**Kick-off: belt-driven rodless linear actuator for short transfer moves**

Builders of small transfer machines keep asking us for a compact axis that carries a fixture over a short stroke. They want to bolt it down, add their own motor and run it. We will sell a belt-driven rodless actuator as a bare axis, without motor, switches or cables.

**Performance**
- Stroke 108 mm.
- Payload 222 N (22.6 kg), centred on the carriage and pressing down on it. Thrust 222 N. Speed up to 0.5 m/s, axis horizontal.
- If the control fails, the full load may run into either end at 0.5 m/s with the motor still pushing. No metal parts may collide.

**Room, without the motor**
- At most 520 mm long, 130 mm wide and 140 mm high.
- At most 3 kg.

**It must fit**
- Motor: NEMA 23, 57 mm frame, 38.1 mm pilot, four M5 screws on a 47.14 mm square. The round shaft is 9.525 mm across and 31.75 mm long. It is rated for 1.6 N m and 220 N radial load.
- Customer's fixture: eight M4 screws in two rows, on a 28 mm grid.
- Machine frame: M5 square nuts (DIN 562) from below, and ISO 15552 size 32 feet and flanges at the ends.
- Position switches: 4 mm C-slot cylinder switches, set anywhere along the stroke.
- Air: a 4 mm tube with clean air, to keep dust out.

**Surroundings and service**
- Indoor workshop with dust and falling chips. Protection to IP30.
- The belt that moves the carriage must be re-tensioned from outside, without opening the axis.

**Business**
- 300 a year.
- A middle-priced product. Cost matters, but smooth running and easy mounting sell it. Tooling has to pay back at this volume.

Processes and suppliers are open.

# The design

## What the loads ask

The carriage carries 222 N down and is pushed with 222 N. The payload sits on top, so its inertia acts at the load face or higher, while the belt pulls lower down. That tips the carriage, and the guide must take it.

Hitting the end is the hardest case. About 23 kg at 0.5 m/s brings ½ × 23 × 0.5² = 2.9 J, and the motor adds work as it pushes on.

## The motor is too weak to drive directly

I choose a 14-tooth AT5 pulley for the main belt. It moves the carriage 14 × 5 = 70 mm a turn. Seven teeth in mesh carry about 395 N by the belt's rating, against 222 N.

| Drive | Motor torque at 222 N | Result |
|---|---|---|
| Motor straight on the drive shaft | 222 × 0.070 / 2π = 2.47 N m | over the 1.6 N m rating |
| 3GT belt stage, 16 to 28 teeth | 222 × 0.040 / 2π = 1.41 N m | chosen; 750 rpm at 0.5 m/s |
| The same with 30 driven teeth | 1.32 N m | belt touches the lower side bolts |

With 28 teeth the back of the belt clears the M6 bolts by 0.7 mm. Fewer motor teeth don't help either: 14 would leave 0.4 mm of metal between tooth root and shaft bore, where 16 leave 1.4 mm.

The motor hangs 52.2 mm below the drive shaft and points back under the axis. Its frame stays behind the end face, so a foot or flange still fits there. The belt's middle lies 15.7 mm from the motor's face. At 220 N the motor shaft sees 220 × 15.7 / 84.8 mm³ = 41 MPa.

## Guiding inside a 46 mm square

| Guide | For | Against |
|---|---|---|
| Ball rail | stiff, large moments | a machined seat, and grease in a dusty machine |
| Sliding shoes | cheapest | at a friction of 0.2, 44 N of the 222 N thrust is lost |
| Vee rollers in the body | the tracks come with the section | less reserve for moments |

I take four acetal rollers, 32 mm across, each on two 688 bearings. The outer pair, 120 mm apart, runs on the right track. The inner pair, 52 mm apart, runs on the left track on 0.5 mm eccentrics that take out the play.

A centred load puts 222 / 4 = 56 N on each roller. Full thrust at the load face, 28 mm above the belt, tips the carriage with 6.2 N m. That adds 44 N to an outer roller, so the worst one carries 100 N.

## Belt ends, tension and shafts

Each belt end lies with eight teeth in a grooved plate under a steel clamp. A rib on the clamp sits in a cross groove of the carriage and takes the pull, so one M4 screw only holds it up. The clamps start just beyond the outer rollers' axles, 67.5 mm from the middle, and run 40 mm outward. That sets the load plate's length at 214 mm.

The idler sits in a yoke that slides in the far cap. An M5 screw draws it back to 250 N per strand, and two M4 set screws lock it. Behind it are 1.5 mm of take-up. All three screws are reached from the end face.

The two strands at a pulley pull with 500 N at rest, and rated thrust adds at most 222 N, so I size both pulley shafts for 722 N.
- Drive shaft, 10 mm, bearing centres 29 mm apart: 361 × 14.5 / 80 mm³ = 65 MPa across the key seat.
- Idler shaft, 6 mm: 361 × 3.5 / 21 mm³ = 60 MPa.

Two 6900 bearings between retaining rings locate the drive shaft. A floating 698 in the outer cap supports its far end beyond the offset pulley.

## Closing a slot that the carriage runs through

A bellows would need room to fold at both ends. A steel strip, 32 mm wide and 0.15 mm thick, needs none. It lies over the 20 mm slot on two magnetic strips. Acetal ramps lift it 4.2 mm through the carriage, and felt wipers lay it down again. Its bend radius is 150 mm, so it springs at 200,000 × 0.15 / (2 × 150) = 100 MPa, where 430 yields at 205 MPa or more, and needs no forming.

## Stopping without metal contact

A rubber pad 15 mm long on each cap meets the carriage's nose. The end cover is then still 11 mm from the strip clamp. Rated thrust takes about 1.7 mm of this. The 0.5 m/s impact takes an estimated 7 to 9 mm.

Length follows: carriage 222, travel 110 and two gaps of 11 give a 354 mm body. Two 52 mm caps with 4 mm bosses make 466 mm.

## Making 300 a year

Casting tools don't pay back at this number. An extrusion die may, because it forms tracks, grooves and bolt bores at once; its price against the milling it saves isn't worked out yet.

| Pieces | Material | Process and what it asks |
|---|---|---|
| Body | 6063-T6 | own extruded section, sawn, ends machined; all long features in the section |
| Caps, spacer, housing, motor plate, carriage, load plate, yoke, end covers, clamp plates | 6061-T6 | milled; pocket corners to suit the cutter |
| Strip clamps, lower cover | 6061-T6 | laser-cut; flat |
| Pulleys, flanges | 6061-T6 | turned, the pulleys from toothed bar |
| Drive and idler shafts | 42CrMo4 | turned or chamfered, then ground |
| Axles, end and side bolts, sleeves, idler spacers, shims | 11SMnPb30 | turned |
| Belt clamps | C45 | milled |
| Rollers; ramps | acetal | turned; milled |
| Strip | stainless 430, magnetic | cut flat |
| Bumpers; wipers | NBR; felt | cut from cord; die-cut |

Belts, bearings, keys, clamp collar, magnets, plugs, air elbow and screws are bought. There are no cables on the axis. Two magnets in the carriage work the customer's switches, which drop into the side grooves through windows at the idler end.

## Assembly and service

1. Fit the rollers to the carriage, eccentrics slack. Lay the belt round both pulleys on the bench, clamp its ends and join them to the carriage.
2. Slide this train into the body from the idler end and set the eccentrics from above.
3. Fit the drive cap and shaft, then the idler cap, and tension the belt.
4. Fit ramps, strip, load plate and end covers.
5. Build the offset drive outward from the drive cap. The motor pulley has no flanges, so it slides into its belt; a key reaches its collar through a plugged hole.

Resetting roller play means lifting off the load plate and strip. The motor plate can rise less than 1 mm to slacken the offset belt.

## Check against the brief

| Target | Verdict |
|---|---|
| Stroke 108 mm | met; 110 mm between bumpers |
| Payload 222 N | to be tested; 56 N a roller at rest, about 100 N with full thrust at the load face |
| Thrust 222 N | to be tested; 1.41 N m leaves 12% of the motor's rating for losses, and a belt end may see 250 + 222 = 472 N, where eight teeth are rated for 8 × 395 / 7 = 451 N and the clamp's grip must add the rest. The two punched screw holes weaken the end further, so a longer clamp or less pretension must be worked out before release |
| 0.5 m/s | to be tested with the customer's motor at 750 rpm |
| End impact | to be tested; 7 to 9 mm of 11 mm |
| 520 × 130 × 140 mm | met; 466 × 117 × 123 mm with the air elbow |
| 3 kg | met by estimate, 2.3 to 2.5 kg |
| Motor | fit met, with a 38.15 mm pilot bore, M5 threads on 47.14 mm and a 9.525 mm pulley bore; radial load open and to be tested, since the full 1.6 N m alone pulls 209 N of the 220 N allowed |
| Fixture, frame and air connections | met; eight M4 on a 28 mm grid, an 8.6 mm T-slot for 8 mm nuts, M6 on a 32.5 mm square round a 30 d11 boss, and a 4 mm push-in elbow |
| Switches | fit met, with 4.6 mm grooves along the whole body; switching in the upper grooves to be tested |
| IP30 | to be tested |
| Tension from outside | met; three screws in the end face, 1.5 mm of take-up |
| Smooth running | to be tested |
| Middle price | not costed; die, milled and bought parts must be quoted before release |

Weak spots that remain:
- Plastic rollers have little reserve for tall or off-centre loads. An end impact of about 1 kN, 20 mm below the load face, adds some 140 N to an outer roller. The rollers' limit must be worked out, and buyers asked how high their loads reach; stronger rollers may be needed.
- The offset belt pulls 185 N at rated thrust. The motor's 220 N limit leaves only about 17 N for the slack side. This stays open: the motor pulley needs an outboard bearing, or the buyer must agree to a motor with a higher radial rating.
- Both belts can be driven backwards, so the axis holds no load with the power off. Upright use needs a motor with a brake.

design.py (build123d, millimetres) builds the pieces and their assembly, and ends with product, the parts list, where each made piece names the folder of its shop programs. Its other words: bodies: what moves as one, the first standing still; joins: how the copies of a body hold; joints: a tree, each at 0 in the pose drawn; flexible: thin and springy; stops: copies that meet at the end of a range; couples: gears, screws, belts and cables; order: each copy with the way it comes from, and how far; show: about six seconds of the product at work; stands: false if it is held, hung or bolted down; mounted: what a wall, door or bench holds; hosted: borne by the machine named in part_of; bends: pressed aside as the other moves; part_of: the larger machine; in_place: wound, tied or threaded where it sits; carries: the load of its use; yearly: how many are made in a year; spec: the ratings, loads, sizes and flows of such a product; drives: what moves each axis; tools: tool points with their payload; tolerances: datums, sizes and fits that matter, by piece. Part 1 of 2:

FILE: design.py
"""Size 32 belt-driven rodless actuator, 108 mm stroke, with a parallel mount for a NEMA 23 motor."""

import math
from collections import namedtuple

from build123d import *


# ---- Main sizes. x runs across toward the belt housing, y along the travel, z up.
SIDE = 46  # body, caps and carriage
HALF = SIDE / 2
CORNER = 4
EDGE = 0.3  # broken edges at the seams
LEAD_IN = 0.5
AXIS_Z = 84  # centre line of the body above the foot of the belt housing
STROKE, OVERTRAVEL = 108, 1  # free run past each end of the stroke, before the bumper
TRAVEL = STROKE + 2 * OVERTRAVEL
CARRIAGE_L = 222  # over its end covers
END_GAP = 11  # end cover to strip clamp as the carriage meets a bumper
BODY_L = CARRIAGE_L + TRAVEL + 2 * END_GAP
CAP_L = 52
LENGTH = BODY_L + 2 * CAP_L
CARRIAGE_Y = 273
NEAR_STOP = CAP_L + END_GAP + CARRIAGE_L / 2 - CARRIAGE_Y
FAR_STOP = NEAR_STOP + TRAVEL

# ---- Metric threads: pitch, clearance hole
THREAD = {2.5: (0.45, 2.9), 3: (0.5, 3.4), 4: (0.7, 4.5), 5: (0.8, 5.5), 6: (1, 6.6)}
DRILL_POINT = 118
DOWEL_D, DOWEL_L, DOWEL_DEPTH = 3, 10, 5.5
REAM_STOCK, REAM_ROOM = 0.2, 0.6  # the pilot hole is so much smaller, and deeper

# ---- ISO 15552 size 32 mounting face: both ends and the outer cap
BOLT_SQUARE = 32.5
BOLTS = [(a * BOLT_SQUARE / 2, b * BOLT_SQUARE / 2) for a, b in ((1, 1), (-1, 1), (-1, -1), (1, -1))]
BOSS_D, BOSS_BAND, BOSS_H, BOSS_R = 29.87, 0.13, 4, 1  # B of ISO 15552: 30 d11, for the 30 H11 bore of a foot or flange
CROSS_W, RELIEF_H = 18, 5
RELIEF_R = (BOLT_SQUARE - CROSS_W) / 2
HEAD_D, HEAD_H, HEAD_NECK_D, HEAD_NECK_H = 12.5, 5, 11.8, 1
KNURLS, KNURL_DEPTH = 48, 0.2
SOCKET_AF, SOCKET_H, SOCKET_PILOT = 6, 3.5, 6.1
INNER_THREAD, INNER_DRILL = 16, 17.6  # M6 inside the head, for feet and flanges: BG of ISO 15552
SLEEVE_D, SLEEVE_L, SLEEVE_TAPER, SLEEVE_HOLE = 8, 14.5, 1, 8.2
BOLT_ENGAGE, BOLT_THREAD = 13, 16

# ---- Belts and pulleys
# cord: the pitch line's height over the pulley's rim; groove: as drawn pulley bar has it
Belt = namedtuple("Belt", "pitch width back cord tooth_h tooth_root tooth_tip groove_w groove_h groove_flank groove_r")
Pulley = namedtuple("Pulley", "belt teeth width")
AT5 = Belt(5, 16, 1.5, 0.61, 1.2, 3.6, 2.5, 3.7, 1.25, 25, 0.4)  # high-flex cords, good down to 12 teeth; 7 teeth in mesh carry 395 N
GT3 = Belt(3, 15, 1.27, 0.38, 1.1, 1.9, 0.8, 2.1, 1.14, 15, 0.7)
MAIN, DRIVEN, MOTOR = Pulley(AT5, 14, 17), Pulley(GT3, 28, 15.6), Pulley(GT3, 16, 16)
PITCH_R = {p: p.teeth * p.belt.pitch / 2 / math.pi for p in (MAIN, DRIVEN, MOTOR)}
PULLEY_OD = {p: round(2 * (r - p.belt.cord), 2) for p, r in PITCH_R.items()}
LEAD = MAIN.teeth * AT5.pitch  # 70 a turn of the drive shaft
MOTOR_LEAD = LEAD * MOTOR.teeth / DRIVEN.teeth  # 40 a turn of the motor: 222 N ask 1.41 N m of it, and 185 N of the offset belt
BELT_LAND = PULLEY_OD[MAIN] / 2
SHAFT_Y = 29
SHAFT_SPAN = LENGTH - 2 * SHAFT_Y
MOTOR_DROP = 52.2  # a 3GT belt, 171 long

# ---- Ball bearings (bore, outside, width, inner ring)
B6900, B698, B696, B688 = (10, 22, 6, 13.8), (8, 19, 6, 11.5), (6, 15, 5, 8.9), (8, 16, 5, 10.6)
SHAFT_GRIP, BORE_GRIP = 0.01, 0.012  # of a ring that turns: m5, N7; the bearings have C3 clearance

# ---- Body section, heights from the centre line
SLOT_W = 20
ROOM_X, ROOM_Z, FLOOR_Z = 16, 12, -15.5
TRACK_Z, TRACK_X, TRACK_FLAT = 1.5, 19.5, 3
TRACK_MOUTH_X, TRACK_MOUTH_D, TRACK_MOUTH_PILOT = 13, 13.4, 11  # countersinks lead the rollers into the tracks
MAGNET_X, MAGNET_W, MAGNET_T = 13.6, 4, 1.5
GROOVE_Z, GROOVE_MOUTH, GROOVE_W, GROOVE_LIP, GROOVE_DEPTH = 9, 3, 4.6, 1, 4.4  # for 4 mm C-slot cylinder switches: a round body of 4 with a neck of 2.8
ENTRY_W, ENTRY_L, ENTRY_DEPTH, ENTRY_Y = 5, 36, 2, 26  # the switches go in here, at the idler end, and slide to their places
TSLOT_MOUTH, TSLOT_W, TSLOT_LIP, TSLOT_DEPTH = 5.4, 8.6, 2, 5  # for M5 square nuts, DIN 562
NUT_ENTRY_D, NUT_ENTRY_Y = 11.5, 18  # the nuts go in here, with the caps on
BODY_DOWELS = [(-8.5, -19.2), (8.5, -19.2)]

# ---- End caps, inside
POCKET_SKIN = 1.5  # between the corners of a pocket and the bolt reliefs
POCKET_DEPTH = CAP_L - RELIEF_H - POCKET_SKIN
DRIVE_POCKET, IDLER_POCKET, POCKET_R = (23.6, 30, POCKET_DEPTH), (30, 27, POCKET_DEPTH), 6.5  # wide, high, deep
BEARING_X = 11.5  # inner faces of the drive bearings
RING_D, RING_T, RING_GROOVE = 23, 1, 1.1  # DIN 472, 22 x 1
RING_X = BEARING_X + B6900[2]
BORE_CAP_T = 4
PORT_Y = 6.5  # M5 purge port
SPACER_SCREWS = [(a * 17.5, b * 6.5) for a in (-1, 1) for b in (-1, 1)]
# 90 Shore A: 222 N take 1.7 of the end gap; 22.6 kg at 0.5 m/s, with the motor still pushing, take 7
BUMPER_W, BUMPER_H, BUMPER_R, BUMPER_Z = 18, 7, 1, 18.5

# ---- Strip seal
STRIP_W = 32
STRIP_T = 0.15
STRIP_CLAMP_W, STRIP_CLAMP_L, STRIP_CLAMP_T, STRIP_CLAMP_R = 34, 13, 3, 0.5
STRIP_SCREW_X, STRIP_SCREW_Y = 9, 45.5
STRIP_START = STRIP_SCREW_Y - STRIP_CLAMP_L / 2 + 0.5
CREST_Y, LIFT_L, LIFT_H = 50, 50, 4.2  # the arch through the carriage
LIFT_ANGLE = 2 * math.atan(LIFT_H / LIFT_L)
LIFT_R = LIFT_L / 2 / math.sin(LIFT_ANGLE)

# ---- Carriage, heights from the centre line
COVER_W, COVER_T, COVER_CORNER, COVER_EDGE = 45.5, 4, 0.5, 0.2
PLATE_L = CARRIAGE_L - 2 * COVER_T
BUMPER_T = END_GAP + COVER_T
PLATE_TOP, PLATE_EDGE = 39, 0.6
SKIRT_Z, COVER_TOP = 23.8, 38.5
COVER_SCREW_X, COVER_SCREW_Z, COVER_BORE_D, COVER_BORE_H = 18, 34, 5.3, 1.6
LOAD_PITCH = 28
LOAD_HOLES = [(a * LOAD_PITCH / 2, (k - 1.5) * LOAD_PITCH) for a in (-1, 1) for k in range(4)]
PLATE_SCREW_X, PLATE_SCREW_PITCH, PLATE_BORE_D, PLATE_BORE_H = 19.5, 62, 5.8, 4.5
PLATE_SCREWS = [(a * PLATE_SCREW_X, (k - 1.5) * PLATE_SCREW_PITCH) for a in (-1, 1) for k in range(4)]
PLATE_DOWELS = [(-PLATE_SCREW_X, 0), (PLATE_SCREW_X, 0)]
PLATE_DOWEL_L, PLATE_DOWEL_DEPTH = 8, 4.3  # captive between two blind holes
RAIL_TOP, CHANNEL_W, CHANNEL_TOP = 30, 32.8, 31.5
DECK_Z, DECK_END, WINDOW_R = 26.8, 46, 5.5
BAR_W, BAR_Z, BAR_END, NOSE_Z, NOSE_TOP = 18, 9.5, 67.3, 14.9, 22
NOTCH_W, NOTCH_L = 6.4, 15  # in each nose, for the head of the bumper's screw
RAMP_START, RAMP_END, RAMP_SCREW_X, RAMP_SCREW_Y, RAMP_SEAT = DECK_END + EDGE, 86, 5, 51, 1.6
WIPER_T, WIPER_R, WIPER_SQUEEZE = 4, 0.5, 1
SWITCH_MAGNET_D, SWITCH_MAGNET_HOLE, SWITCH_MAGNET_T, SWITCH_MAGNET_Z = 10, 10.1, 5, 16  # 8 mT in the upper grooves

# ---- Guide rollers
ROLLER_D, ROLLER_TIP, ROLLER_RIB, ROLLER_RIB_D, ROLLER_GRIP = 32, 4, 1, 14.4, 0.09
ROLLER_W = 2 * B688[2] + ROLLER_RIB
ROLLER_X = TRACK_X + TRACK_FLAT / 2 - ROLLER_TIP / 2 - ROLLER_D / 2  # both flanks bear on the track
FIXED_Y, ECCENTRIC_Y, ECCENTRICITY = 60, 26, 0.5
ROLLERS = [(ROLLER_X, -FIXED_Y), (ROLLER_X, FIXED_Y), (-ROLLER_X, -ECCENTRIC_Y), (-ROLLER_X, ECCENTRIC_Y)]
FIXED_SEATS, ECCENTRIC_SEATS = ROLLERS[:2], [(-ROLLER_X, a * (ECCENTRIC_Y - ECCENTRICITY)) for a in (-1, 1)]
SPIGOT_D, SPIGOT_H, ECCENTRIC_SPIGOT_H, SPIGOT_PLAY, SPIGOT_ROOM = 9, 3, 6, 0.04, 0.5
COLLAR_D, COLLAR_H, SHOULDER_D = 13, 2, 10.4
AXLE_DROP = BAR_Z - TRACK_Z - ROLLER_W / 2
JOURNAL_L, AXLE_THREAD, ROLLER_THREAD, SHIM_BORE = ROLLER_W - 0.2, 5, 8.5, 8.1
AXLE_SCREW_Z, AXLE_HEAD_BORE, AXLE_HOLE = 17, 10, 5.3
STUD_D, STUD_H, STUD_THREAD, STUD_HOLE = 6, 16.9, 7, 6.4  # each eccentric ends in a stud with a lock nut
STUD_SOCKET_AF, STUD_SOCKET_H, STUD_PILOT, STUD_PILOT_H = 3, 3, 3.1, 3.5
NUT_SEAT_Z, NUT_POCKET_X, NUT_POCKET_W, NUT_POCKET_L = 21.4, -4.5, 18, 15  # room for a box spanner

# ---- Belt clamps
# A rib on each lies in a cross groove of the carriage and takes the pull; one screw holds it there.
CLAMP_Y, CLAMP_TEETH, CLAMP_T, CLAMP_R, CLAMP_PLATE_T = 67.5, 8, 2.7, 1, 4.5
CLAMP_L = CLAMP_TEETH * AT5.pitch
CLAMP_Z = BELT_LAND + AT5.back
CLAMP_SCREWS = [3 * AT5.pitch, 5 * AT5.pitch]
CLAMP_SINK_D = 6.72  # ISO 10642 M3
RIB_L, RIB_TOP = 10, 17
RIB_SCREW_Y, RIB_SCREW_Z, RIB_SCREW_BORE = CLAMP_Y + RIB_L / 2, 21, 8
TAIL_L, TAIL_T = 7, 3  # the plate's inner end passes over a roller
CLAMP_GROOVE_TOP, CLAMP_GROOVE_W, CLAMP_GROOVE_H = 3.8, 2.7, 1.3
BELT_PHASE = (CARRIAGE_Y + CLAMP_Y + AT5.pitch / 2 - SHAFT_Y) % AT5.pitch  # first tooth past the top of the drive pulley
MESH_ANGLE = 360 * BELT_PHASE / LEAD

# ---- Take-up
# The idler's yoke slides in its cap; z runs from the idler's axis toward the end face.
YOKE_PLAY, YOKE_GAP, YOKE_NOSE, YOKE_THROAT, YOKE_BACK = 0.2, 23, 6.5, 13.5, 21
TAKE_UP_BORE_D, TAKE_UP_BORE_H = 10, 6.3
LOCK_SCREWS, LOCK_SCREW_L = [(-9.5, 0), (9.5, 0)], 8

# ---- Offset drive, stacked along x
SPACER_T, HOUSING_T, OUTER_CAP_T, LOWER_COVER_T, MOTOR_PLATE_T = 16.5, 28.5, 8, 3, 6.5
HOUSING_X = HALF + SPACER_T
OUTER_X = HOUSING_X + HOUSING_T
END_BOLT_L = CAP_L - RELIEF_H + BOLT_ENGAGE
SIDE_BOLT_L = HOUSING_T + OUTER_CAP_T - RELIEF_H + BOLT_ENGAGE
SEAM = 0.2  # outer cap to lower cover
SPACER_LINE_Z, SPACER_LINE_DEPTH = 11.8, 0.25  # the fine seam across the spacer's near face
COVER_SCREWS = [(a * 19, b) for a in (-1, 1) for b in (-27.5, -79.5)]
PLUG_D, PLUG_H, PLUG_DROP = 8, 1, 28.8
PLUG_HOLE, PLUG_GRIP = 6.4, 0.09
# NEMA 23 with the 3/8 x 1 1/4 inch shaft, rated for 1.6 N m and 220 N radial; the belt's middle lies 15.7 from its face
MOTOR_FRAME, MOTOR_CORNER, MOTOR_PILOT, MOTOR_SQUARE, MOTOR_SHAFT = 56.5, 1, 38.15, 47.14, 9.525
MOTOR_HOLES = [(a * MOTOR_SQUARE / 2, b * MOTOR_SQUARE / 2) for a in (-1, 1) for b in (-1, 1)]
TENSION_SCREWS = [(a * 16.75, b * 16) for a in (-1, 1) for b in (-1, 1)]
TENSION_TRAVEL, MOTOR_OPENING = 2, 31
CAP_PILOT_H, OUTER_PILOT_D, OUTER_PILOT_H, PILOT_PLAY = 3, 34, 1.5, 0.05
HOUSING_DOWELS, HOUSING_DOWEL_L, HOUSING_DOWEL_DEPTH = [(-20, 0), (20, 0)], 20, 4  # they pass the spacer and stop on the cap
SPACER_BORE, SPACER_SINK_D, SPACER_SINK_H, SPACER_RECESS_D, SPACER_RECESS_H = 14, 8, 9.5, 27, 1.5
HOUSING_WALL, HOUSING_FLOOR, BAY_TOP, BAY_NECK, BAY_R, COVER_LUG = 2.5, 3, -6, 14.5, 3.2, 3.3
BELT_WAY_FLOOR, BELT_WAY_X, BELT_WAY_END = 1, 11.5, -45  # the belt runs sunk in the floor, close to the motor

# ---- Shafts and hubs
OFFSET_BELT_X = HOUSING_X + 9.2
Flange = namedtuple("Flange", "bore hub outside")
MAIN_FLANGE, OFFSET_FLANGE = Flange(18, 21, 25), Flange(22, 25, 28.6)
FLANGE_T, FLANGE_L, FLANGE_FLARE, FLANGE_GRIP = 1, 2, 1.2, 0.04
MAIN_HALF = MAIN.width / 2 + FLANGE_L  # over the flanges
DRIVEN_LOW, DRIVEN_HIGH = -DRIVEN.width / 2 - FLANGE_L, DRIVEN.width / 2 + 8
HUB_D, SET_SCREW_Z, SET_SCREW_L = 21.8, DRIVEN_HIGH - 3, 5
MOTOR_HUB_D, MOTOR_HUB_L, SLIT_W, SLIT_L = 12, 8, 1, 9.5  # the hub ends flush with the motor's shaft
CLAMP_RING_D, CLAMP_RING_SCREW_Y, CLAMP_RING_SEAT = 25, 9, 3
KEY_HOLE_X, KEY_HOLE_DROP = OFFSET_BELT_X + (MOTOR.width + MOTOR_HUB_L) / 2, MOTOR_DROP - CLAMP_RING_SCREW_Y
SHAFT_COLLAR_D, SHAFT_SLIP_D = 12.5, 9.97
DRIVE_PULLEY_BORE = 10.03  # F7: it passes over the left bearing's seat
SHAFT_SLEEVE_D, SHAFT_SLEEVE_BORE, SHAFT_SLEEVE_L = 13, 10.2, OFFSET_BELT_X + DRIVEN_LOW - RING_X
OUTER_BEARING_X = OFFSET_BELT_X + DRIVEN_HIGH + 2.5  # room for a puller
SHAFT_END = OUTER_BEARING_X + B698[2]
OUTER_RELIEF_D, OUTER_RELIEF_H, OUTER_FLOAT = 15, 1, 0.5
KEY_W, KEY_L, KEY_SEAT, KEYWAY_TO = 3, 16, 1.8, 6.4  # DIN 6885 A
KEY_PLACES = (0, OFFSET_BELT_X)
IDLER_RIB_D, IDLER_SPACER_D, IDLER_SPACER_T, IDLER_SPACER_BORE = 13.4, 8.6, 0.95, 6.1
IDLER_SLEEVE_L = 2 * (MAIN_HALF - B696[2])
IDLER_SHAFT_D, IDLER_SHAFT_L, IDLER_PRESS_D, IDLER_PRESS_L = 5.99, 29.6, 6.02, 3.3

DOWN = (Align.CENTER, Align.CENTER, Align.MAX)
UP = (Align.CENTER, Align.CENTER, Align.MIN)


# ---- Features that many pieces share
def outline(corners):
    """A face through corners (x, y) or (x, y, radius), taken anticlockwise."""
    if sum(a[0] * b[1] - b[0] * a[1] for a, b in zip(corners, corners[1:] + corners[:1])) < 0:
        corners = corners[::-1]
    with BuildSketch() as sketch:
        with BuildLine():
            FilletPolyline(*[c[:2] for c in corners], radius=[c[2] if len(c) > 2 else 0 for c in corners], close=True)
        make_face()
    return sketch.sketch


def both_sides(corners):
    """The right half of an outline, from the bottom up, closed by its mirror image."""
    return [*corners, *[(-c[0], *c[1:]) for c in reversed(corners)]]


def square_corners(bottom=-HALF, top=HALF):
    return both_sides([(HALF, bottom, CORNER), (HALF, top, CORNER)])


def turned(profile, mode=Mode.ADD):
    """Revolves (diameter, z) points about z."""
    revolve(Plane.XZ * outline([(d / 2, z) for d, z in profile]), Axis.Z, mode=mode)


def point_of(d):
    return d / 2 / math.tan(math.radians(DRILL_POINT / 2))


def core_of(size):
    return round(size - THREAD[size][0], 2)


def drill_depth(size, depth):
    """A blind thread is drilled two pitches deeper."""
    return depth + 2 * THREAD[size][0]


def bored(d, depth):
    Cylinder(d / 2, depth, align=DOWN, mode=Mode.SUBTRACT)


def drilled(d, depth):
    bored(d, depth)
    with Locations((0, 0, -depth)):
        Cone(0, d / 2, point_of(d), align=DOWN, mode=Mode.SUBTRACT)


def tapped(size, depth):
    bored(size, depth)
    drilled(core_of(size), drill_depth(size, depth))


def reamed(d, depth):
    bored(d, depth)
    drilled(d - REAM_STOCK, depth + REAM_ROOM)


def led_in(d, size=LEAD_IN):
    Cone(d / 2, d / 2 + size, size, align=DOWN, mode=Mode.SUBTRACT)


def on(origin, normal):
    """A place on a face: holes go in against the normal."""
    return Plane(origin, z_dir=normal).location


def top_edges(part):
    return part.faces().filter_by(Plane.XY).sort_by(Axis.Z)[-1].outer_wire().edges()


def bottom_edges(part):
    return part.faces().filter_by(Plane.XY).sort_by(Axis.Z)[0].outer_wire().edges()


def relief_corners(x, y):
    """The relief round the bolt at x, y; it runs out past the block's corner."""
    a, b, inner, outer = math.copysign(1, x), math.copysign(1, y), CROSS_W / 2, HALF + 2
    return [(a * inner, b * inner, RELIEF_R), (a * outer, b * inner), (a * outer, b * outer), (a * inner, b * outer)]


def mounting_face(part, z):
    """Centring boss and four bolt reliefs on the face at z."""
    with Locations((0, 0, z)):
        Cylinder(BOSS_D / 2, BOSS_H, align=UP)
    fillet(top_edges(part), BOSS_R)
    for x, y in BOLTS:
        extrude(Plane.XY.offset(z) * outline(relief_corners(x, y)), -RELIEF_H, mode=Mode.SUBTRACT)


# ---- Body
def body_corners():
    """The extruded section: T-slot, switch grooves, magnet grooves, slot and vee tracks."""
    lip, back, flank = HALF - GROOVE_LIP, HALF - GROOVE_DEPTH, TRACK_FLAT / 2 + TRACK_X - ROOM_X
    corners = [(TSLOT_W / 2, TSLOT_DEPTH - HALF, 0.5), (TSLOT_W / 2, TSLOT_LIP - HALF, 0.5),
               (TSLOT_MOUTH / 2, TSLOT_LIP - HALF, 0.5), (TSLOT_MOUTH / 2, -HALF, 0.5), (HALF, -HALF, CORNER)]
    for z in (-GROOVE_Z, GROOVE_Z):
        half = [(HALF, GROOVE_MOUTH / 2), (lip, GROOVE_MOUTH / 2), (lip, GROOVE_W / 2), (back, GROOVE_W / 2)]
        corners += [(x, z - h, 0.38) for x, h in half] + [(x, z + h, 0.38) for x, h in reversed(half)]
    outer, inner = MAGNET_X + MAGNET_W / 2 + 0.1, MAGNET_X - MAGNET_W / 2 - 0.1
    corners += [(HALF, HALF, CORNER), (outer, HALF, 0.4), (outer, HALF - MAGNET_T, 0.4), (inner, HALF - MAGNET_T, 0.4),
                (inner, HALF, 0.4), (SLOT_W / 2, HALF, 0.4), (SLOT_W / 2, ROOM_Z, 3), (ROOM_X, ROOM_Z, 1),
                (ROOM_X, TRACK_Z + flank, 0.5), (TRACK_X, TRACK_Z + TRACK_FLAT / 2, 0.5), (TRACK_X, TRACK_Z - TRACK_FLAT / 2, 0.5),
                (ROOM_X, TRACK_Z - flank, 0.5), (ROOM_X, -ROOM_Z, 1), (SLOT_W / 2 + 1, -ROOM_Z, 2), (SLOT_W / 2 + 1, FLOOR_Z, 1)]
    return both_sides(corners)


def make_body():
    with BuildPart() as body:
        extrude(outline(body_corners()), BODY_L / 2, both=True)
        with Locations(*BOLTS):
            Hole(core_of(6) / 2)
        for end in (-1, 1):
            with Locations(*[on((x, y, end * BODY_L / 2), (0, 0, end)) for x, y in BOLTS]):
                bored(6, BOLT_THREAD)
            with Locations(*[on((x, y, end * BODY_L / 2), (0, 0, end)) for x, y in BODY_DOWELS]):
                drilled(DOWEL_D, DOWEL_DEPTH)
            with Locations(on((0, -HALF, end * (BODY_L / 2 - NUT_ENTRY_Y)), (0, -1, 0))):
                drilled(NUT_ENTRY_D, TSLOT_LIP)
        with Locations(*[on((a * TRACK_MOUTH_X, TRACK_Z, -BODY_L / 2), (0, 0, -1)) for a in (-1, 1)]):
            led_in(TRACK_MOUTH_PILOT, (TRACK_MOUTH_D - TRACK_MOUTH_PILOT) / 2)
        with BuildSketch(Plane.YZ.offset(HALF - ENTRY_DEPTH), Plane.YZ.offset(-HALF)):
            with Locations(*[(a * GROOVE_Z, ENTRY_Y - BODY_L / 2) for a in (-1, 1)]):
                SlotOverall(ENTRY_L, ENTRY_W, rotation=90)
        extrude(amount=ENTRY_DEPTH, mode=Mode.SUBTRACT)
    return body.part


def make_magnetic_strip():
    with BuildPart() as strip:
        Box(MAGNET_W, BODY_L - 1, MAGNET_T, align=DOWN)
        chamfer(strip.edges().filter_by(Axis.Y).group_by(Axis.Z)[0], 0.3)
    return strip.part


# ---- End caps: z runs from the joint with the body out to the boss, y is up
SHAFT_Z = CAP_L - SHAFT_Y
BUMPER_THREAD, STRIP_THREAD, PORT_THREAD = 6.5, 6, 6
DRIVE_WALL = HALF - DRIVE_POCKET[0] / 2
PORT_DEPTH = DRIVE_WALL + 1.5  # the port runs out in the pocket's floor
IDLER_WALL = CAP_L + BOSS_H - IDLER_POCKET[2]


def pocket_corners(pocket, play=0):
    return both_sides([((pocket[0] - play) / 2, b * (pocket[1] - play) / 2, POCKET_R - play / 2) for b in (-1, 1)])


def cap_features(cap, pocket):
    extrude(outline(square_corners()), CAP_L)
    chamfer(bottom_edges(cap), EDGE)
    mounting_face(cap, CAP_L)
    extrude(outline(pocket_corners(pocket)), pocket[2], mode=Mode.SUBTRACT)
    with Locations(*[(x, y, CAP_L - RELIEF_H) for x, y in BOLTS]):
        bored(THREAD[6][1], CAP_L)
        bored(SLEEVE_HOLE, SLEEVE_L + 0.5)
    with Locations(*[on((x, y, 0), (0, 0, -1)) for x, y in BODY_DOWELS]):
        reamed(DOWEL_D, DOWEL_DEPTH)
    with Locations(on((0, BUMPER_Z, 0), (0, 0, -1))):
        tapped(3, BUMPER_THREAD)
    with Locations(*[on((a * STRIP_SCREW_X, HALF, CAP_L - STRIP_SCREW_Y), (0, 1, 0)) for a in (-1, 1)]):
        tapped(4, STRIP_THREAD)


def make_drive_cap():
    with BuildPart() as cap:
        cap_features(cap, DRIVE_POCKET)
        with Locations(*[on((a * HALF, 0, SHAFT_Z), (a, 0, 0)) for a in (-1, 1)]):
            bored(B6900[1], HALF)
            led_in(B6900[1])
            with Locations((0, 0, RING_X + RING_GROOVE - HALF)):
                bored(RING_D, RING_GROOVE)
        with Locations(*[on((HALF, v, SHAFT_Z + u), (1, 0, 0)) for u, v in SPACER_SCREWS]):
            bored(4, DRIVE_WALL)
        with Locations(on((-HALF, 0, CAP_L - PORT_Y), (-1, 0, 0))):
            bored(5, PORT_THREAD)
            drilled(core_of(5), PORT_DEPTH)
    return cap.part


def make_idler_cap():
    with BuildPart() as cap:
        cap_features(cap, IDLER_POCKET)
        with Locations((0, 0, CAP_L + BOSS_H)):
            bored(TAKE_UP_BORE_D, TAKE_UP_BORE_H)
            bored(THREAD[5][1], IDLER_WALL)
            with Locations(*LOCK_SCREWS):
                bored(4, IDLER_WALL)
    return cap.part


def make_idler_yoke():
    """One screw draws it back to tension the belt, to 250 N; two set screws then bear on its back and lock it."""
    with BuildPart() as yoke:
        extrude(Plane.XY.offset(-YOKE_NOSE) * outline(pocket_corners(IDLER_POCKET, YOKE_PLAY)), YOKE_NOSE + YOKE_BACK)
        chamfer(top_edges(yoke), LEAD_IN)
        with Locations((0, 0, YOKE_THROAT)):
            Box(YOKE_GAP, SIDE, SIDE, align=DOWN, mode=Mode.SUBTRACT)
        Hole(5 / 2)
        with Locations(*[on((a * (IDLER_POCKET[0] - YOKE_PLAY) / 2, 0, 0), (a, 0, 0)) for a in (-1, 1)]):
            bored(B696[0], YOKE_GAP / 2)
            led_in(B696[0], EDGE)
    return yoke.part


def bolt_features(length):
    """Knurled sleeve bolt: M6 outside, M6 inside, 6 mm socket."""
    turned([(0, -length), (4.6, -length), (6, 0.7 - length), (6, -SLEEVE_L), (SLEEVE_D, SLEEVE_TAPER - SLEEVE_L),
            (SLEEVE_D, 0), (HEAD_NECK_D, 0), (HEAD_NECK_D, HEAD_NECK_H - 0.35), (HEAD_D, HEAD_NECK_H), (HEAD_D, HEAD_H - EDGE),
            (HEAD_D - 2 * EDGE, HEAD_H), (0, HEAD_H)])
    with BuildSketch(Plane.XY.offset(HEAD_H)) as knurl:
        with PolarLocations(HEAD_D / 2, KNURLS):
            Rectangle(KNURL_DEPTH * math.sqrt(2), KNURL_DEPTH * math.sqrt(2), rotation=45)
    extrude(knurl.sketch, -HEAD_H, mode=Mode.SUBTRACT)
    with Locations((0, 0, HEAD_H)):
        bored(6, INNER_THREAD)
        drilled(core_of(6), INNER_DRILL)
        bored(SOCKET_PILOT, SOCKET_H)
        led_in(SOCKET_PILOT)
    with BuildSketch(Plane.XY.offset(HEAD_H)) as socket:
        RegularPolygon(SOCKET_AF / 2, 6, major_radius=False)
    extrude(socket.sketch, -SOCKET_H, mode=Mode.SUBTRACT)


def make_end_bolt():
    with BuildPart() as bolt:
        bolt_features(END_BOLT_L)
    return bolt.part


def make_side_bolt():
    with BuildPart() as bolt:
        bolt_features(SIDE_BOLT_L)
    return bolt.part


def make_bumper():
    with BuildPart() as bumper:
        with BuildSketch():
            RectangleRounded(BUMPER_W, BUMPER_H, BUMPER_R)
            Circle(THREAD[3][1] / 2, mode=Mode.SUBTRACT)
        extrude(amount=BUMPER_T)
    return bumper.part


# ---- Strip seal
def lift_at(y):
    """Height of the strip's underside above the body, y from the middle of the carriage."""
    run = min(max(abs(y) - CREST_Y, 0), LIFT_L)
    if run < LIFT_L / 2:
        return LIFT_H - LIFT_R + math.sqrt(LIFT_R ** 2 - run ** 2)
    return LIFT_R - math.sqrt(LIFT_R ** 2 - (LIFT_L - run) ** 2)


STRIP_NEAR, STRIP_FAR = STRIP_START - CARRIAGE_Y, LENGTH - STRIP_START - CARRIAGE_Y
STRIP_HOLES = [(a * STRIP_SCREW_X, y - CARRIAGE_Y) for a in (-1, 1) for y in (STRIP_SCREW_Y, LENGTH - STRIP_SCREW_Y)]


def make_strip():
    """Made flat, and drawn as it lies: sprung over the ramps, at 100 MPa. Its origin is under the middle of the carriage."""
    with BuildPart() as strip:
        with BuildSketch(Plane.YZ):
            with BuildLine():
                for up in (0, STRIP_T):
                    for way, end in ((-1, STRIP_NEAR), (1, STRIP_FAR)):
                        arch = [(way * y, lift_at(y) + up) for y in (CREST_Y + k * LIFT_L / 4 for k in range(5))]
                        ThreePointArc(*arch[:3])
                        ThreePointArc(*arch[2:])
                        Line(arch[4], (end, up))
                    Line((-CREST_Y, LIFT_H + up), (CREST_Y, LIFT_H + up))
                for end in (STRIP_NEAR, STRIP_FAR):
                    Line((end, 0), (end, STRIP_T))
            make_face()
        extrude(amount=STRIP_W / 2, both=True)
        with Locations(*STRIP_HOLES):
            Hole(THREAD[4][1] / 2)
    return strip.part


def make_strip_clamp():
    with BuildPart() as clamp:
        with BuildSketch():
            RectangleRounded(STRIP_CLAMP_W, STRIP_CLAMP_L, STRIP_CLAMP_R)
            with GridLocations(2 * STRIP_SCREW_X, 0, 2, 1):
                Circle(THREAD[4][1] / 2, mode=Mode.SUBTRACT)
        extrude(amount=STRIP_CLAMP_T)
    return clamp.part


def ramp_top(y):
    return y, HALF + lift_at(y) - NOSE_TOP


def make_ramp():
    """Lifts the strip over the deck. It stands on z = 0, and y is measured from the middle of the carriage."""
    middle = CREST_Y + LIFT_L / 2
    with BuildPart() as ramp:
        with BuildSketch(Plane.YZ):
            with BuildLine():
                Polyline(ramp_top(RAMP_END), (RAMP_END, 0), (RAMP_START, 0), ramp_top(RAMP_START), ramp_top(CREST_Y))
                ThreePointArc(ramp_top(CREST_Y), ramp_top((CREST_Y + middle) / 2), ramp_top(middle))
                ThreePointArc(ramp_top(middle), ramp_top((middle + RAMP_END) / 2), ramp_top(RAMP_END))
            make_face()
        extrude(amount=BAR_W / 2, both=True)
        with Locations(*[(a * RAMP_SCREW_X, RAMP_SCREW_Y, RAMP_SEAT) for a in (-1, 1)]):
            Hole(THREAD[2.5][1] / 2)
            Cylinder(COVER_BORE_D / 2, LIFT_H, align=UP, mode=Mode.SUBTRACT)
        with Locations((0, RIB_SCREW_Y, 0)):  # over the belt clamp's screw
            Hole(RIB_SCREW_BORE / 2)
    return ramp.part


WIPER_H = CHANNEL_TOP - HALF - STRIP_T + WIPER_SQUEEZE  # squeezed between the load plate and the strip
WIPER_Z = HALF + STRIP_T - 0.1 + WIPER_H / 2


def make_wiper():
    with BuildPart() as wiper:
        with BuildSketch():
            RectangleRounded(STRIP_W, WIPER_H, WIPER_R)
        extrude(amount=WIPER_T)
    return wiper.part


# ---- Carriage: the origin is its middle, on the body's centre line
RAMP_THREAD, COVER_THREAD = 7.2, 6.5


def nut_pocket_corners(y):
    return [(NUT_POCKET_X + a * NUT_POCKET_W / 2, y + b * NUT_POCKET_L / 2, WINDOW_R) for a, b in ((1, 1), (-1, 1), (-1, -1), (1, -1))]


def make_carriage():
    with BuildPart() as carriage:
        with Locations((0, 0, BAR_Z)):
            Box(BAR_W, PLATE_L, SKIRT_Z - BAR_Z, align=UP)
        with Locations((0, 0, SKIRT_Z)):
            Box(SIDE, PLATE_L, RAIL_TOP - SKIRT_Z, align=UP)
        with Locations((0, 0, DECK_Z)):
            Box(CHANNEL_W, PLATE_L, RAIL_TOP, align=UP, mode=Mode.SUBTRACT)
        for turn in (Rot(0, 0, 0), Rot(0, 0, 180)):
            window = both_sides([(CHANNEL_W / 2, DECK_END, WINDOW_R), (CHANNEL_W / 2, PLATE_L)])
            extrude(turn * Plane.XY.offset(NOSE_TOP).location * outline(window), SIDE, mode=Mode.SUBTRACT)
            with BuildSketch(turn):
                with Locations((0, PLATE_L / 2)):
                    SlotOverall(2 * NOTCH_L, NOTCH_W, rotation=90)
            extrude(amount=NOSE_TOP, mode=Mode.SUBTRACT)
            with Locations(turn):
                for length, top in ((PLATE_L, NOSE_Z), (CLAMP_Y + RIB_L - BAR_END, RIB_TOP)):  # room for the belt clamp and its rib
                    with Locations((0, BAR_END, top)):
                        Box(SIDE, length, SIDE, align=(Align.CENTER, Align.MIN, Align.MAX), mode=Mode.SUBTRACT)
                with Locations((0, RIB_SCREW_Y, NOSE_TOP)):
                    bored(RIB_SCREW_BORE, NOSE_TOP - RIB_SCREW_Z)
                    bored(THREAD[4][1], NOSE_TOP - RIB_TOP)
                with Locations(*[(a * RAMP_SCREW_X, RAMP_SCREW_Y, NOSE_TOP) for a in (-1, 1)]):
                    tapped(2.5, RAMP_THREAD)
                with Locations(on((BAR_W / 2, 0, SWITCH_MAGNET_Z), (1, 0, 0))):
                    drilled(SWITCH_MAGNET_HOLE, SWITCH_MAGNET_T)
        with Locations(*[(x, y, NOSE_TOP) for x, y in FIXED_SEATS]):
            bored(AXLE_HEAD_BORE, NOSE_TOP - AXLE_SCREW_Z)
        for _, y in ECCENTRIC_SEATS:
            extrude(Plane.XY.offset(NUT_SEAT_Z) * outline(nut_pocket_corners(y)), SIDE, mode=Mode.SUBTRACT)
        for seats, spigot, hole in ((FIXED_SEATS, SPIGOT_H, AXLE_HOLE), (ECCENTRIC_SEATS, ECCENTRIC_SPIGOT_H, STUD_HOLE)):
            with Locations(*[on((x, y, BAR_Z), (0, 0, -1)) for x, y in seats]):
                bored(hole, DECK_Z)
                bored(SPIGOT_D, spigot + SPIGOT_ROOM)
                led_in(SPIGOT_D, EDGE)
        with Locations(*[(x, y, RAIL_TOP) for x, y in PLATE_SCREWS]):
            bored(3, RAIL_TOP - SKIRT_Z)
        with Locations(*[(x, y, RAIL_TOP) for x, y in PLATE_DOWELS]):
            reamed(DOWEL_D, PLATE_DOWEL_DEPTH)
    return carriage.part


def make_load_plate():
    with BuildPart() as plate:
        with Locations((0, 0, RAIL_TOP)):
            Box(SIDE, PLATE_L, PLATE_TOP - RAIL_TOP, align=UP)
        chamfer(top_edges(plate), PLATE_EDGE)
        with Locations((0, 0, CHANNEL_TOP)):
            Box(CHANNEL_W, PLATE_L, CHANNEL_TOP, align=DOWN, mode=Mode.SUBTRACT)
        with Locations(*[(x, y, PLATE_TOP) for x, y in LOAD_HOLES]):
            Hole(4 / 2)
        with Locations(*[(x, y, PLATE_TOP) for x, y in PLATE_SCREWS]):
            CounterBoreHole(THREAD[3][1] / 2, PLATE_BORE_D / 2, PLATE_BORE_H)
        with Locations(*[on((x, y, RAIL_TOP), (0, 0, -1)) for x, y in PLATE_DOWELS]):
            reamed(DOWEL_D, PLATE_DOWEL_DEPTH)
        with Locations(*[on((a * COVER_SCREW_X, b * PLATE_L / 2, COVER_SCREW_Z), (0, b, 0)) for a in (-1, 1) for b in (-1, 1)]):
            tapped(2.5, COVER_THREAD)
    return plate.part


def make_end_cover():
    """y is the height above the body's centre line."""
    with BuildPart() as cover:
        extrude(outline(both_sides([(COVER_W / 2, z, COVER_CORNER) for z in (SKIRT_Z, COVER_TOP)])), COVER_T)
        chamfer(top_edges(cover), COVER_EDGE)
        with Locations(*[(a * COVER_SCREW_X, COVER_SCREW_Z, COVER_T) for a in (-1, 1)]):
            CounterBoreHole(THREAD[2.5][1] / 2, COVER_BORE_D / 2, COVER_BORE_H)
    return cover.part


def make_roller():
    bore, side, half = B688[1] - ROLLER_GRIP, ROLLER_D - ROLLER_W + ROLLER_TIP, ROLLER_W / 2
    upper = [(ROLLER_RIB_D, ROLLER_RIB / 2), (bore, ROLLER_RIB / 2), (bore, half - EDGE), (bore + 2 * EDGE, half), (side, half),
             (ROLLER_D, ROLLER_TIP / 2)]
    with BuildPart() as roller:
        turned(upper + [(d, -z) for d, z in reversed(upper)])
    return roller.part


def make_roller_shim():
    with BuildPart() as shim:
        Cylinder(SHOULDER_D / 2, ROLLER_RIB)
        Hole(SHIM_BORE / 2)
    return shim.part


AXLE_END = -AXLE_DROP - JOURNAL_L


def journal_and_collar():
    """The collar's face is z = 0; the journal hangs below it."""
    journal = B688[0]
    turned([(0, AXLE_END), (journal - 2 * EDGE, AXLE_END), (journal, AXLE_END + EDGE), (journal, -AXLE_DROP), (SHOULDER_D, -AXLE_DROP),
            (SHOULDER_D, -COLLAR_H), (COLLAR_D, -COLLAR_H), (COLLAR_D, 0), (0, 0)])


def spigot_profile(height):
    spigot = SPIGOT_D - SPIGOT_PLAY
    return [(spigot - 2 * EDGE, height), (spigot, height - EDGE), (spigot, 0)]


def stud_profile():
    return [(4.6, STUD_H), (STUD_D, STUD_H - 0.7), (STUD_D, ECCENTRIC_SPIGOT_H), *spigot_profile(ECCENTRIC_SPIGOT_H)]


def make_fixed_axle():
    with BuildPart() as axle:
        journal_and_collar()
        turned([(0, SPIGOT_H), *spigot_profile(SPIGOT_H), (0, 0)])
        Hole(AXLE_THREAD / 2)
    return axle.part


def make_eccentric_axle():
    """Set from above with the roller in its track: a hex key turns the stud, and holds it while the nut is tightened."""
    with BuildPart() as axle:
        journal_and_collar()
        stud = Pos(0, ECCENTRICITY, 0) * (Plane.XZ * outline([(0, STUD_H), *[(d / 2, z) for d, z in stud_profile()], (0, 0)]))
        revolve(stud, Axis((0, ECCENTRICITY, 0), (0, 0, 1)))
        with Locations((0, ECCENTRICITY, STUD_H)):
            drilled(STUD_PILOT, STUD_PILOT_H)
        with BuildSketch(Plane.XY.offset(STUD_H)):
            with Locations((0, ECCENTRICITY)):
                RegularPolygon(STUD_SOCKET_AF / 2, 6, major_radius=False)
        extrude(amount=-STUD_SOCKET_H, mode=Mode.SUBTRACT)
        with Locations(on((0, 0, AXLE_END), (0, 0, -1))):
            tapped(AXLE_THREAD, ROLLER_THREAD)
    return axle.part


def clamp_corners():
    return both_sides([(BAR_W / 2, y, CLAMP_R) for y in (0, CLAMP_L)])


def make_belt_clamp():
    """z = 0 presses on the back of the belt; y runs from the rib outward."""
    with BuildPart() as clamp:
        extrude(outline(clamp_corners()), RIB_TOP - CLAMP_Z)
        with Locations((0, RIB_L, CLAMP_T)):
            Box(SIDE, CLAMP_L, RIB_TOP, align=(Align.CENTER, Align.MIN, Align.MIN), mode=Mode.SUBTRACT)
        with Locations(*[(0, y, CLAMP_T) for y in CLAMP_SCREWS]):
            CounterSinkHole(THREAD[3][1] / 2, CLAMP_SINK_D / 2, counter_sink_angle=90)
        with Locations((0, RIB_L / 2, 0)):
            Hole(4 / 2)
    return clamp.part


def make_clamp_plate():
    """The belt's teeth lie in the grooves below z = 0."""
    flare = (CLAMP_GROOVE_TOP - CLAMP_GROOVE_W) / 2 * math.sqrt(3)
    groove = both_sides([(CLAMP_GROOVE_W / 2, -CLAMP_GROOVE_H), (CLAMP_GROOVE_W / 2, -flare), (CLAMP_GROOVE_TOP / 2, 0)])
    with BuildPart() as plate:
        extrude(outline(clamp_corners()), -CLAMP_PLATE_T)
        for k in range(CLAMP_TEETH):
            extrude(Pos(0, (k + 0.5) * AT5.pitch, 0) * Plane.YZ.location * outline(groove), BAR_W, both=True, mode=Mode.SUBTRACT)
        with Locations((0, 0, -TAIL_T)):
            Box(SIDE, 2 * TAIL_L, CLAMP_PLATE_T, align=DOWN, mode=Mode.SUBTRACT)
        with Locations(*[(0, y, 0) for y in CLAMP_SCREWS]):
            Hole(3 / 2)
    return plate.part


# ---- Pulleys and shafts: z is the axis, and a groove lies on +y
def groove_corners(pulley, past):
    """One groove, with its flanks drawn on past the rim."""
    belt, outside = pulley.belt, PULLEY_OD[pulley]
    rim, root, slope = math.sqrt(outside ** 2 - belt.groove_w ** 2) / 2, outside / 2 - belt.groove_h, math.tan(math.radians(belt.groove_flank))
    return both_sides([(belt.groove_w / 2 - slope * (rim - root), root, belt.groove_r), (belt.groove_w / 2 + slope * past, rim + past)])


def toothed_rim(pulley):
    groove = outline(groove_corners(pulley, 0.5))
    with BuildSketch() as rim:
        Circle(PULLEY_OD[pulley] / 2)
        with PolarLocations(0, pulley.teeth):
            add(groove, mode=Mode.SUBTRACT)
    extrude(rim.sketch, pulley.width / 2, both=True)


def flange_seat(flange, z):
    """The end of a flange's seat at z, from its face outward."""
    seat = flange.bore + FLANGE_GRIP
    return [(seat - 2 * EDGE, z), (seat, z - math.copysign(EDGE, z))]


def keyway():
    Box(KEYWAY_TO, KEY_W, SIDE, align=(Align.MIN, Align.CENTER, Align.CENTER), mode=Mode.SUBTRACT)


def through_bore(d, low, high):
    with Locations((0, 0, high), on((0, 0, low), (0, 0, -1))):
        bored(d, high - low)
        led_in(d, EDGE)


def make_drive_pulley():
    """It slides onto its key and stops on the shaft's collar; the left bearing closes up against its hub."""
    with BuildPart() as pulley:
        toothed_rim(MAIN)
        turned([(0, -BEARING_X), (SHAFT_COLLAR_D, -BEARING_X), (SHAFT_COLLAR_D, -MAIN_HALF), *flange_seat(MAIN_FLANGE, -MAIN_HALF),
                *flange_seat(MAIN_FLANGE, MAIN_HALF)[::-1], (0, MAIN_HALF)])
        through_bore(DRIVE_PULLEY_BORE, -BEARING_X, MAIN_HALF)
        keyway()
    return pulley.part


def make_idler_pulley():
    with BuildPart() as pulley:
        toothed_rim(MAIN)
        turned([(0, -MAIN_HALF), *flange_seat(MAIN_FLANGE, -MAIN_HALF), *flange_seat(MAIN_FLANGE, MAIN_HALF)[::-1], (0, MAIN_HALF)])
        Hole(IDLER_RIB_D / 2)
        with Locations(*[on((0, 0, a * MAIN_HALF), (0, 0, a)) for a in (-1, 1)]):
            bored(B696[1] - BORE_GRIP, B696[2])
            led_in(B696[1] - BORE_GRIP, EDGE)
    return pulley.part


def make_driven_pulley():
    """Teeth between two flange seats, and a hub on +z."""
    with BuildPart() as pulley:
        toothed_rim(DRIVEN)
        turned([(0, DRIVEN_LOW), *flange_seat(OFFSET_FLANGE, DRIVEN_LOW), (OFFSET_FLANGE.bore + FLANGE_GRIP, -DRIVEN_LOW),
                (HUB_D, EDGE - DRIVEN_LOW), (HUB_D, DRIVEN_HIGH - EDGE), (HUB_D - 2 * EDGE, DRIVEN_HIGH), (0, DRIVEN_HIGH)])
        through_bore(B6900[0], DRIVEN_LOW, DRIVEN_HIGH)
        keyway()
        with Locations(on((0, HUB_D / 2, SET_SCREW_Z), (0, 1, 0))):
            bored(4, HUB_D / 2)
    return pulley.part


def make_motor_pulley():
    """It has no flanges, so that it slides into the belt; a collar clamps its slit hub on the motor's round shaft."""
    high = MOTOR.width / 2 + MOTOR_HUB_L
    with BuildPart() as pulley:
        toothed_rim(MOTOR)
        turned([(0, 0), (MOTOR_HUB_D, 0), (MOTOR_HUB_D, high - EDGE), (MOTOR_HUB_D - 2 * EDGE, high), (0, high)])
        through_bore(MOTOR_SHAFT, -MOTOR.width / 2, high)
        with Locations((0, 0, high)):
            Box(SLIT_W, SIDE, SLIT_L, align=DOWN, mode=Mode.SUBTRACT)
    return pulley.part


def flange_features(flange):
    turned([(flange.bore + 2 * EDGE, 0), (flange.outside - 2 * FLANGE_FLARE, 0), (flange.outside, EDGE), (flange.outside, FLANGE_T),
            (flange.hub, FLANGE_T), (flange.hub, FLANGE_L), (flange.bore, FLANGE_L), (flange.bore, EDGE)])


def make_pulley_flange():
    with BuildPart() as flange:
        flange_features(OFFSET_FLANGE)
    return flange.part


def make_main_flange():
    with BuildPart() as flange:
        flange_features(MAIN_FLANGE)
    return flange.part

def make_drive_shaft():
    seat, tip = B6900[0] + SHAFT_GRIP, B698[0] + SHAFT_GRIP
    with BuildPart() as shaft:
        turned([(0, -RING_X), (seat - 2 * LEAD_IN, -RING_X), (seat, LEAD_IN - RING_X), (seat, MAIN_HALF), (SHAFT_COLLAR_D, MAIN_HALF),
                (SHAFT_COLLAR_D, BEARING_X), (seat, BEARING_X), (seat, RING_X + 1), (SHAFT_SLIP_D, RING_X + 2),
                (SHAFT_SLIP_D, OUTER_BEARING_X - EDGE), (SHAFT_SLIP_D - 2 * EDGE, OUTER_BEARING_X), (tip, OUTER_BEARING_X),
                (tip, SHAFT_END - LEAD_IN), (tip - 2 * LEAD_IN, SHAFT_END), (0, SHAFT_END)])
        with BuildSketch(Plane.YZ.offset(B6900[0] / 2 - KEY_SEAT)):
            with Locations(*[(0, z) for z in KEY_PLACES]):
                SlotOverall(KEY_L, KEY_W, rotation=90)
        extrude(amount=KEY_W, mode=Mode.SUBTRACT)
    return shaft.part


def make_shaft_sleeve():
    """It stands on the right drive bearing; the driven pulley stops on it."""
    with BuildPart() as sleeve:
        Cylinder(SHAFT_SLEEVE_D / 2, SHAFT_SLEEVE_L, align=UP)
        Hole(SHAFT_SLEEVE_BORE / 2)
    return sleeve.part


def make_idler_shaft():
    """Slides through the bearings; its last end is pressed into the yoke."""
    end, step = IDLER_SHAFT_L / 2, IDLER_SHAFT_L / 2 - IDLER_PRESS_L
    with BuildPart() as shaft:
        turned([(0, -end), (IDLER_SHAFT_D - 2 * LEAD_IN, -end), (IDLER_SHAFT_D, LEAD_IN - end), (IDLER_SHAFT_D, step - 1), (IDLER_PRESS_D, step),
                (IDLER_PRESS_D, end - LEAD_IN), (IDLER_SHAFT_D - 2 * LEAD_IN, end), (0, end)])
    return shaft.part


def make_idler_spacer():
    with BuildPart() as spacer:
        Cylinder(IDLER_SPACER_D / 2, IDLER_SPACER_T, align=UP)
        Hole(IDLER_SPACER_BORE / 2)
    return spacer.part


def make_idler_sleeve():
    with BuildPart() as sleeve:
        Cylinder(IDLER_SPACER_D / 2, IDLER_SLEEVE_L)
        Hole(IDLER_SPACER_BORE / 2)
    return sleeve.part


# ---- Offset drive: z runs away from the body, y is up, the origin is on the drive shaft
def make_spacer():
    with BuildPart() as spacer:
        extrude(outline(square_corners()), SPACER_T)
        chamfer(top_edges(spacer) + bottom_edges(spacer), EDGE)
        Cylinder((B6900[1] - PILOT_PLAY) / 2, CAP_PILOT_H, align=DOWN)
        chamfer(bottom_edges(spacer), LEAD_IN)
        with Locations(Location((-HALF, SPACER_LINE_Z, 0), (0, 0, 45))):
            Box(SPACER_LINE_DEPTH * math.sqrt(2), SPACER_LINE_DEPTH * math.sqrt(2), SPACER_T, align=UP, mode=Mode.SUBTRACT)
        with Locations((0, 0, SPACER_T)):
            CounterBoreHole(SPACER_BORE / 2, SPACER_RECESS_D / 2, SPACER_RECESS_H)
        with Locations(*HOUSING_DOWELS):
            Hole(DOWEL_D / 2)
        with Locations(*BOLTS):
            Hole(6 / 2)
        with Locations(*[(x, y, SPACER_T) for x, y in SPACER_SCREWS]):
            CounterBoreHole(THREAD[4][1] / 2, SPACER_SINK_D / 2, SPACER_SINK_H)
    return spacer.part


def bay_corners():
    """The belt bay. Its necks leave solid metal under the lower side bolts and round the screws of the lower cover."""
    wall, top, foot = HALF - HOUSING_WALL, COVER_SCREWS[0][1] - COVER_LUG, COVER_SCREWS[1][1] + COVER_LUG
    return both_sides([(BAY_NECK, HOUSING_WALL - AXIS_Z, BAY_R), (BAY_NECK, foot, 1.5), (wall, foot, BAY_R),
                       (wall, top, BAY_R), (BAY_NECK, top, 1.5), (BAY_NECK, BAY_TOP, BAY_R)])


def belt_way_corners():
    return both_sides([(BELT_WAY_X, BELT_WAY_END), (BAY_NECK, BAY_TOP)])


LOWER_COVER_THREAD = 6


def make_housing():
    with BuildPart() as housing:
        extrude(outline(square_corners(bottom=-AXIS_Z)), HOUSING_T)
        chamfer(top_edges(housing) + bottom_edges(housing), EDGE)
        extrude(Plane.XY.offset(HOUSING_FLOOR) * outline(bay_corners()), HOUSING_T, mode=Mode.SUBTRACT)
        extrude(Plane.XY.offset(BELT_WAY_FLOOR) * outline(belt_way_corners()), HOUSING_FLOOR, mode=Mode.SUBTRACT)
        with Locations(on((0, 0, 0), (0, 0, -1))):
            bored(OUTER_PILOT_D, HOUSING_T)
        with Locations(*[on((x, y, 0), (0, 0, -1)) for x, y in HOUSING_DOWELS]):
            reamed(DOWEL_D, HOUSING_DOWEL_DEPTH)
        with Locations(*[(x, y, HOUSING_T) for x, y in BOLTS]):
            CounterBoreHole(THREAD[6][1] / 2, SLEEVE_HOLE / 2, SLEEVE_L + RELIEF_H - OUTER_CAP_T + 0.5)
        with BuildSketch():
            with Locations((0, -MOTOR_DROP)):
                Circle(MOTOR_OPENING / 2)
                with Locations(*TENSION_SCREWS):
                    SlotCenterToCenter(TENSION_TRAVEL, THREAD[4][1], rotation=90)
        extrude(amount=HOUSING_FLOOR, mode=Mode.SUBTRACT)
        with Locations(*[(x, y, HOUSING_T) for x, y in COVER_SCREWS]):
            tapped(3, LOWER_COVER_THREAD)
        with Locations(on((-HALF, -PLUG_DROP, HOUSING_T / 2), (-1, 0, 0))):  # for the belt tension gauge
            bored(PLUG_HOLE, HALF)
        with Locations(on((HALF, -KEY_HOLE_DROP, KEY_HOLE_X - HOUSING_X), (1, 0, 0))):  # for the key of the clamp collar
            bored(PLUG_HOLE, HALF)
    return housing.part


OUTER_SEAT_DEPTH = SHAFT_END + OUTER_FLOAT - OUTER_X + OUTER_PILOT_H  # this bearing floats; the drive cap locates the shaft


def make_outer_cap():
    with BuildPart() as cap:
        extrude(outline(square_corners()), OUTER_CAP_T)
        chamfer(bottom_edges(cap), EDGE)
        mounting_face(cap, OUTER_CAP_T)
        Cylinder((OUTER_PILOT_D - PILOT_PLAY) / 2, OUTER_PILOT_H, align=DOWN)
        chamfer(bottom_edges(cap), LEAD_IN)
        with Locations(*BOLTS):
            Hole(SLEEVE_HOLE / 2)
        with Locations(on((0, 0, -OUTER_PILOT_H), (0, 0, -1))):
            bored(B698[1], OUTER_SEAT_DEPTH)
            bored(OUTER_RELIEF_D, OUTER_SEAT_DEPTH + OUTER_RELIEF_H)
            led_in(B698[1])
    return cap.part


def lower_cover_corners():
    return square_corners(-AXIS_Z, -HALF - SEAM)


def make_lower_cover():
    with BuildPart() as cover:
        extrude(outline(lower_cover_corners()), LOWER_COVER_T)
        with Locations(*COVER_SCREWS):
            Hole(THREAD[3][1] / 2)
    return cover.part


def make_motor_plate():
    """NEMA 23 face at z = 0; the origin is on the motor's axis."""
    with BuildPart() as plate:
        with BuildSketch():
            RectangleRounded(MOTOR_FRAME, MOTOR_FRAME, MOTOR_CORNER)
        extrude(amount=MOTOR_PLATE_T)
        chamfer(top_edges(plate) + bottom_edges(plate), EDGE)
        with Locations(on((0, 0, 0), (0, 0, -1))):
            bored(MOTOR_PILOT, MOTOR_PLATE_T)
            led_in(MOTOR_PILOT)
        with Locations(*MOTOR_HOLES):
            Hole(5 / 2)
        with Locations(*TENSION_SCREWS):
            Hole(4 / 2)
    return plate.part


# ---- Bought parts
def belt_lean(first, second, span):
    """Angle of a belt's runs to the line between its pulleys."""
    return math.asin((PITCH_R[first] - PITCH_R[second]) / span)


def belt_loop(first, second, span, phase):
    """A belt round two pulleys, at the origin and at x = span; phase is the first tooth's place along the upper run."""
    belt, lean, r1, r2 = first.belt, belt_lean(first, second, span), PITCH_R[first], PITCH_R[second]
    run, wrap = span * math.cos(lean), r2 * (math.pi - 2 * lean)
    loop = 2 * run + wrap + r1 * (math.pi + 2 * lean)

    def at(length, height):
        """A point so far along the pitch line, and so high over the belt's land."""
        length %= loop
        if length < run + wrap:
            angle, centre, r, along = lean + max(length - run, 0) / r2, span, r2, min(length - run, 0)
        else:
            past = length - 2 * run - wrap
            angle, centre, r, along = math.pi - lean + max(past, 0) / r1, 0, r1, min(past, 0)
        r += height - belt.cord
        return Vector(centre + r * math.sin(angle) + along * math.cos(angle), r * math.cos(angle) - along * math.sin(angle))

    edges, count = [], round(loop / belt.pitch)
    pitch = loop / count
    for middle in (phase + k * pitch for k in range(count)):
        tooth = [at(middle - belt.tooth_root / 2, 0), at(middle - belt.tooth_tip / 2, -belt.tooth_h),
                 at(middle + belt.tooth_tip / 2, -belt.tooth_h), at(middle + belt.tooth_root / 2, 0)]
        gap = [tooth[-1], at(middle + pitch / 2, 0), at(middle + pitch - belt.tooth_root / 2, 0)]
        edges += [Edge.make_line(a, b) for a, b in zip(tooth, tooth[1:])]
        straight = (gap[0] + gap[2] - 2 * gap[1]).length < 0.01
        edges.append(Edge.make_line(gap[0], gap[2]) if straight else Edge.make_three_point_arc(*gap))
    back = [at(length, belt.back) for length in (0, run, run + wrap / 2, run + wrap, 2 * run + wrap, (2 * run + wrap + loop) / 2, 0)]
    outside = Wire([Edge.make_line(*back[:2]), Edge.make_three_point_arc(*back[1:4]), Edge.make_line(*back[3:5]), Edge.make_three_point_arc(*back[4:])])
    return Face(outside, [Wire(edges)])


def make_main_belt():
    """Open-ended; each end is punched for the two screws of its clamp, three teeth in from the clamp's mouth."""
    with BuildPart() as belt:
        extrude(belt_loop(MAIN, MAIN, SHAFT_SPAN, BELT_PHASE), AT5.width / 2, both=True)
        with Locations((CARRIAGE_Y - SHAFT_Y, BELT_LAND, 0)):
            Box(2 * CLAMP_Y, BELT_LAND, AT5.width, mode=Mode.SUBTRACT)
            with Locations(*[on((a * (CLAMP_Y + y), 2 * AT5.back, 0), (0, 1, 0)) for a in (-1, 1) for y in CLAMP_SCREWS]):
                bored(3.2, BELT_LAND / 2)
    return belt.part


OFFSET_LEAN = belt_lean(DRIVEN, MOTOR, MOTOR_DROP)
OFFSET_PHASE = PITCH_R[DRIVEN] * (math.radians(MESH_ANGLE - 90) - OFFSET_LEAN) % GT3.pitch
MOTOR_MESH_ANGLE = 90 + math.degrees(OFFSET_LEAN + (OFFSET_PHASE - MOTOR_DROP * math.cos(OFFSET_LEAN)) % GT3.pitch / PITCH_R[MOTOR])


def make_offset_belt():
    with BuildPart() as belt:
        extrude(belt_loop(DRIVEN, MOTOR, MOTOR_DROP, OFFSET_PHASE), GT3.width / 2, both=True)
    return belt.part


def make_inner_ring(bearing):
    bore, _, width, ring = bearing
    with BuildPart() as inner:
        Cylinder(ring / 2, width, align=UP)
        Hole(bore / 2)
    return inner.part


def make_outer_ring(bearing):
    _, outside, width, ring = bearing
    with BuildPart() as outer:
        Cylinder(outside / 2, width, align=UP)
        chamfer(outer.edges().filter_by(GeomType.CIRCLE), 0.3)
        Hole(ring / 2 + 0.05)
    return outer.part


def shank(size, length):
    return [(0, -length), (0.77 * size, -length), (size, 0.12 * size - length), (size, 0)]


def hex_socket(across, z, depth):
    with BuildSketch(Plane.XY.offset(z)) as socket:
        RegularPolygon(across / 2, 6, major_radius=False)
    extrude(socket.sketch, -depth, mode=Mode.SUBTRACT)


def make_cap_screw(size, length):
    head, key = {3: (5.5, 2.5), 4: (7, 3), 5: (8.5, 4)}[size]
    with BuildPart() as screw:
        turned([*shank(size, length), (head, 0), (head, 0.9 * size), (0.9 * head, size), (0, size)])
        hex_socket(key, size, 0.55 * size)
    return screw.part


def make_button_screw(size, length):
    head, height, key = {2.5: (4.7, 1.4, 1.5), 3: (5.7, 1.65, 2), 4: (7.6, 2.2, 2.5), 5: (9.5, 2.75, 3)}[size]
    with BuildPart() as screw:
        with BuildSketch(Plane.XZ):
            with BuildLine():
                rim, crown = (head / 2, 0.15 * height), (0.6 * key, height)
                Polyline(crown, (0, height), *[(d / 2, z) for d, z in shank(size, length)], (head / 2, 0), rim)
                RadiusArc(rim, crown, -0.6 * head)
            make_face()
        revolve(axis=Axis.Z)
        hex_socket(key, height, 0.6 * height)
    return screw.part
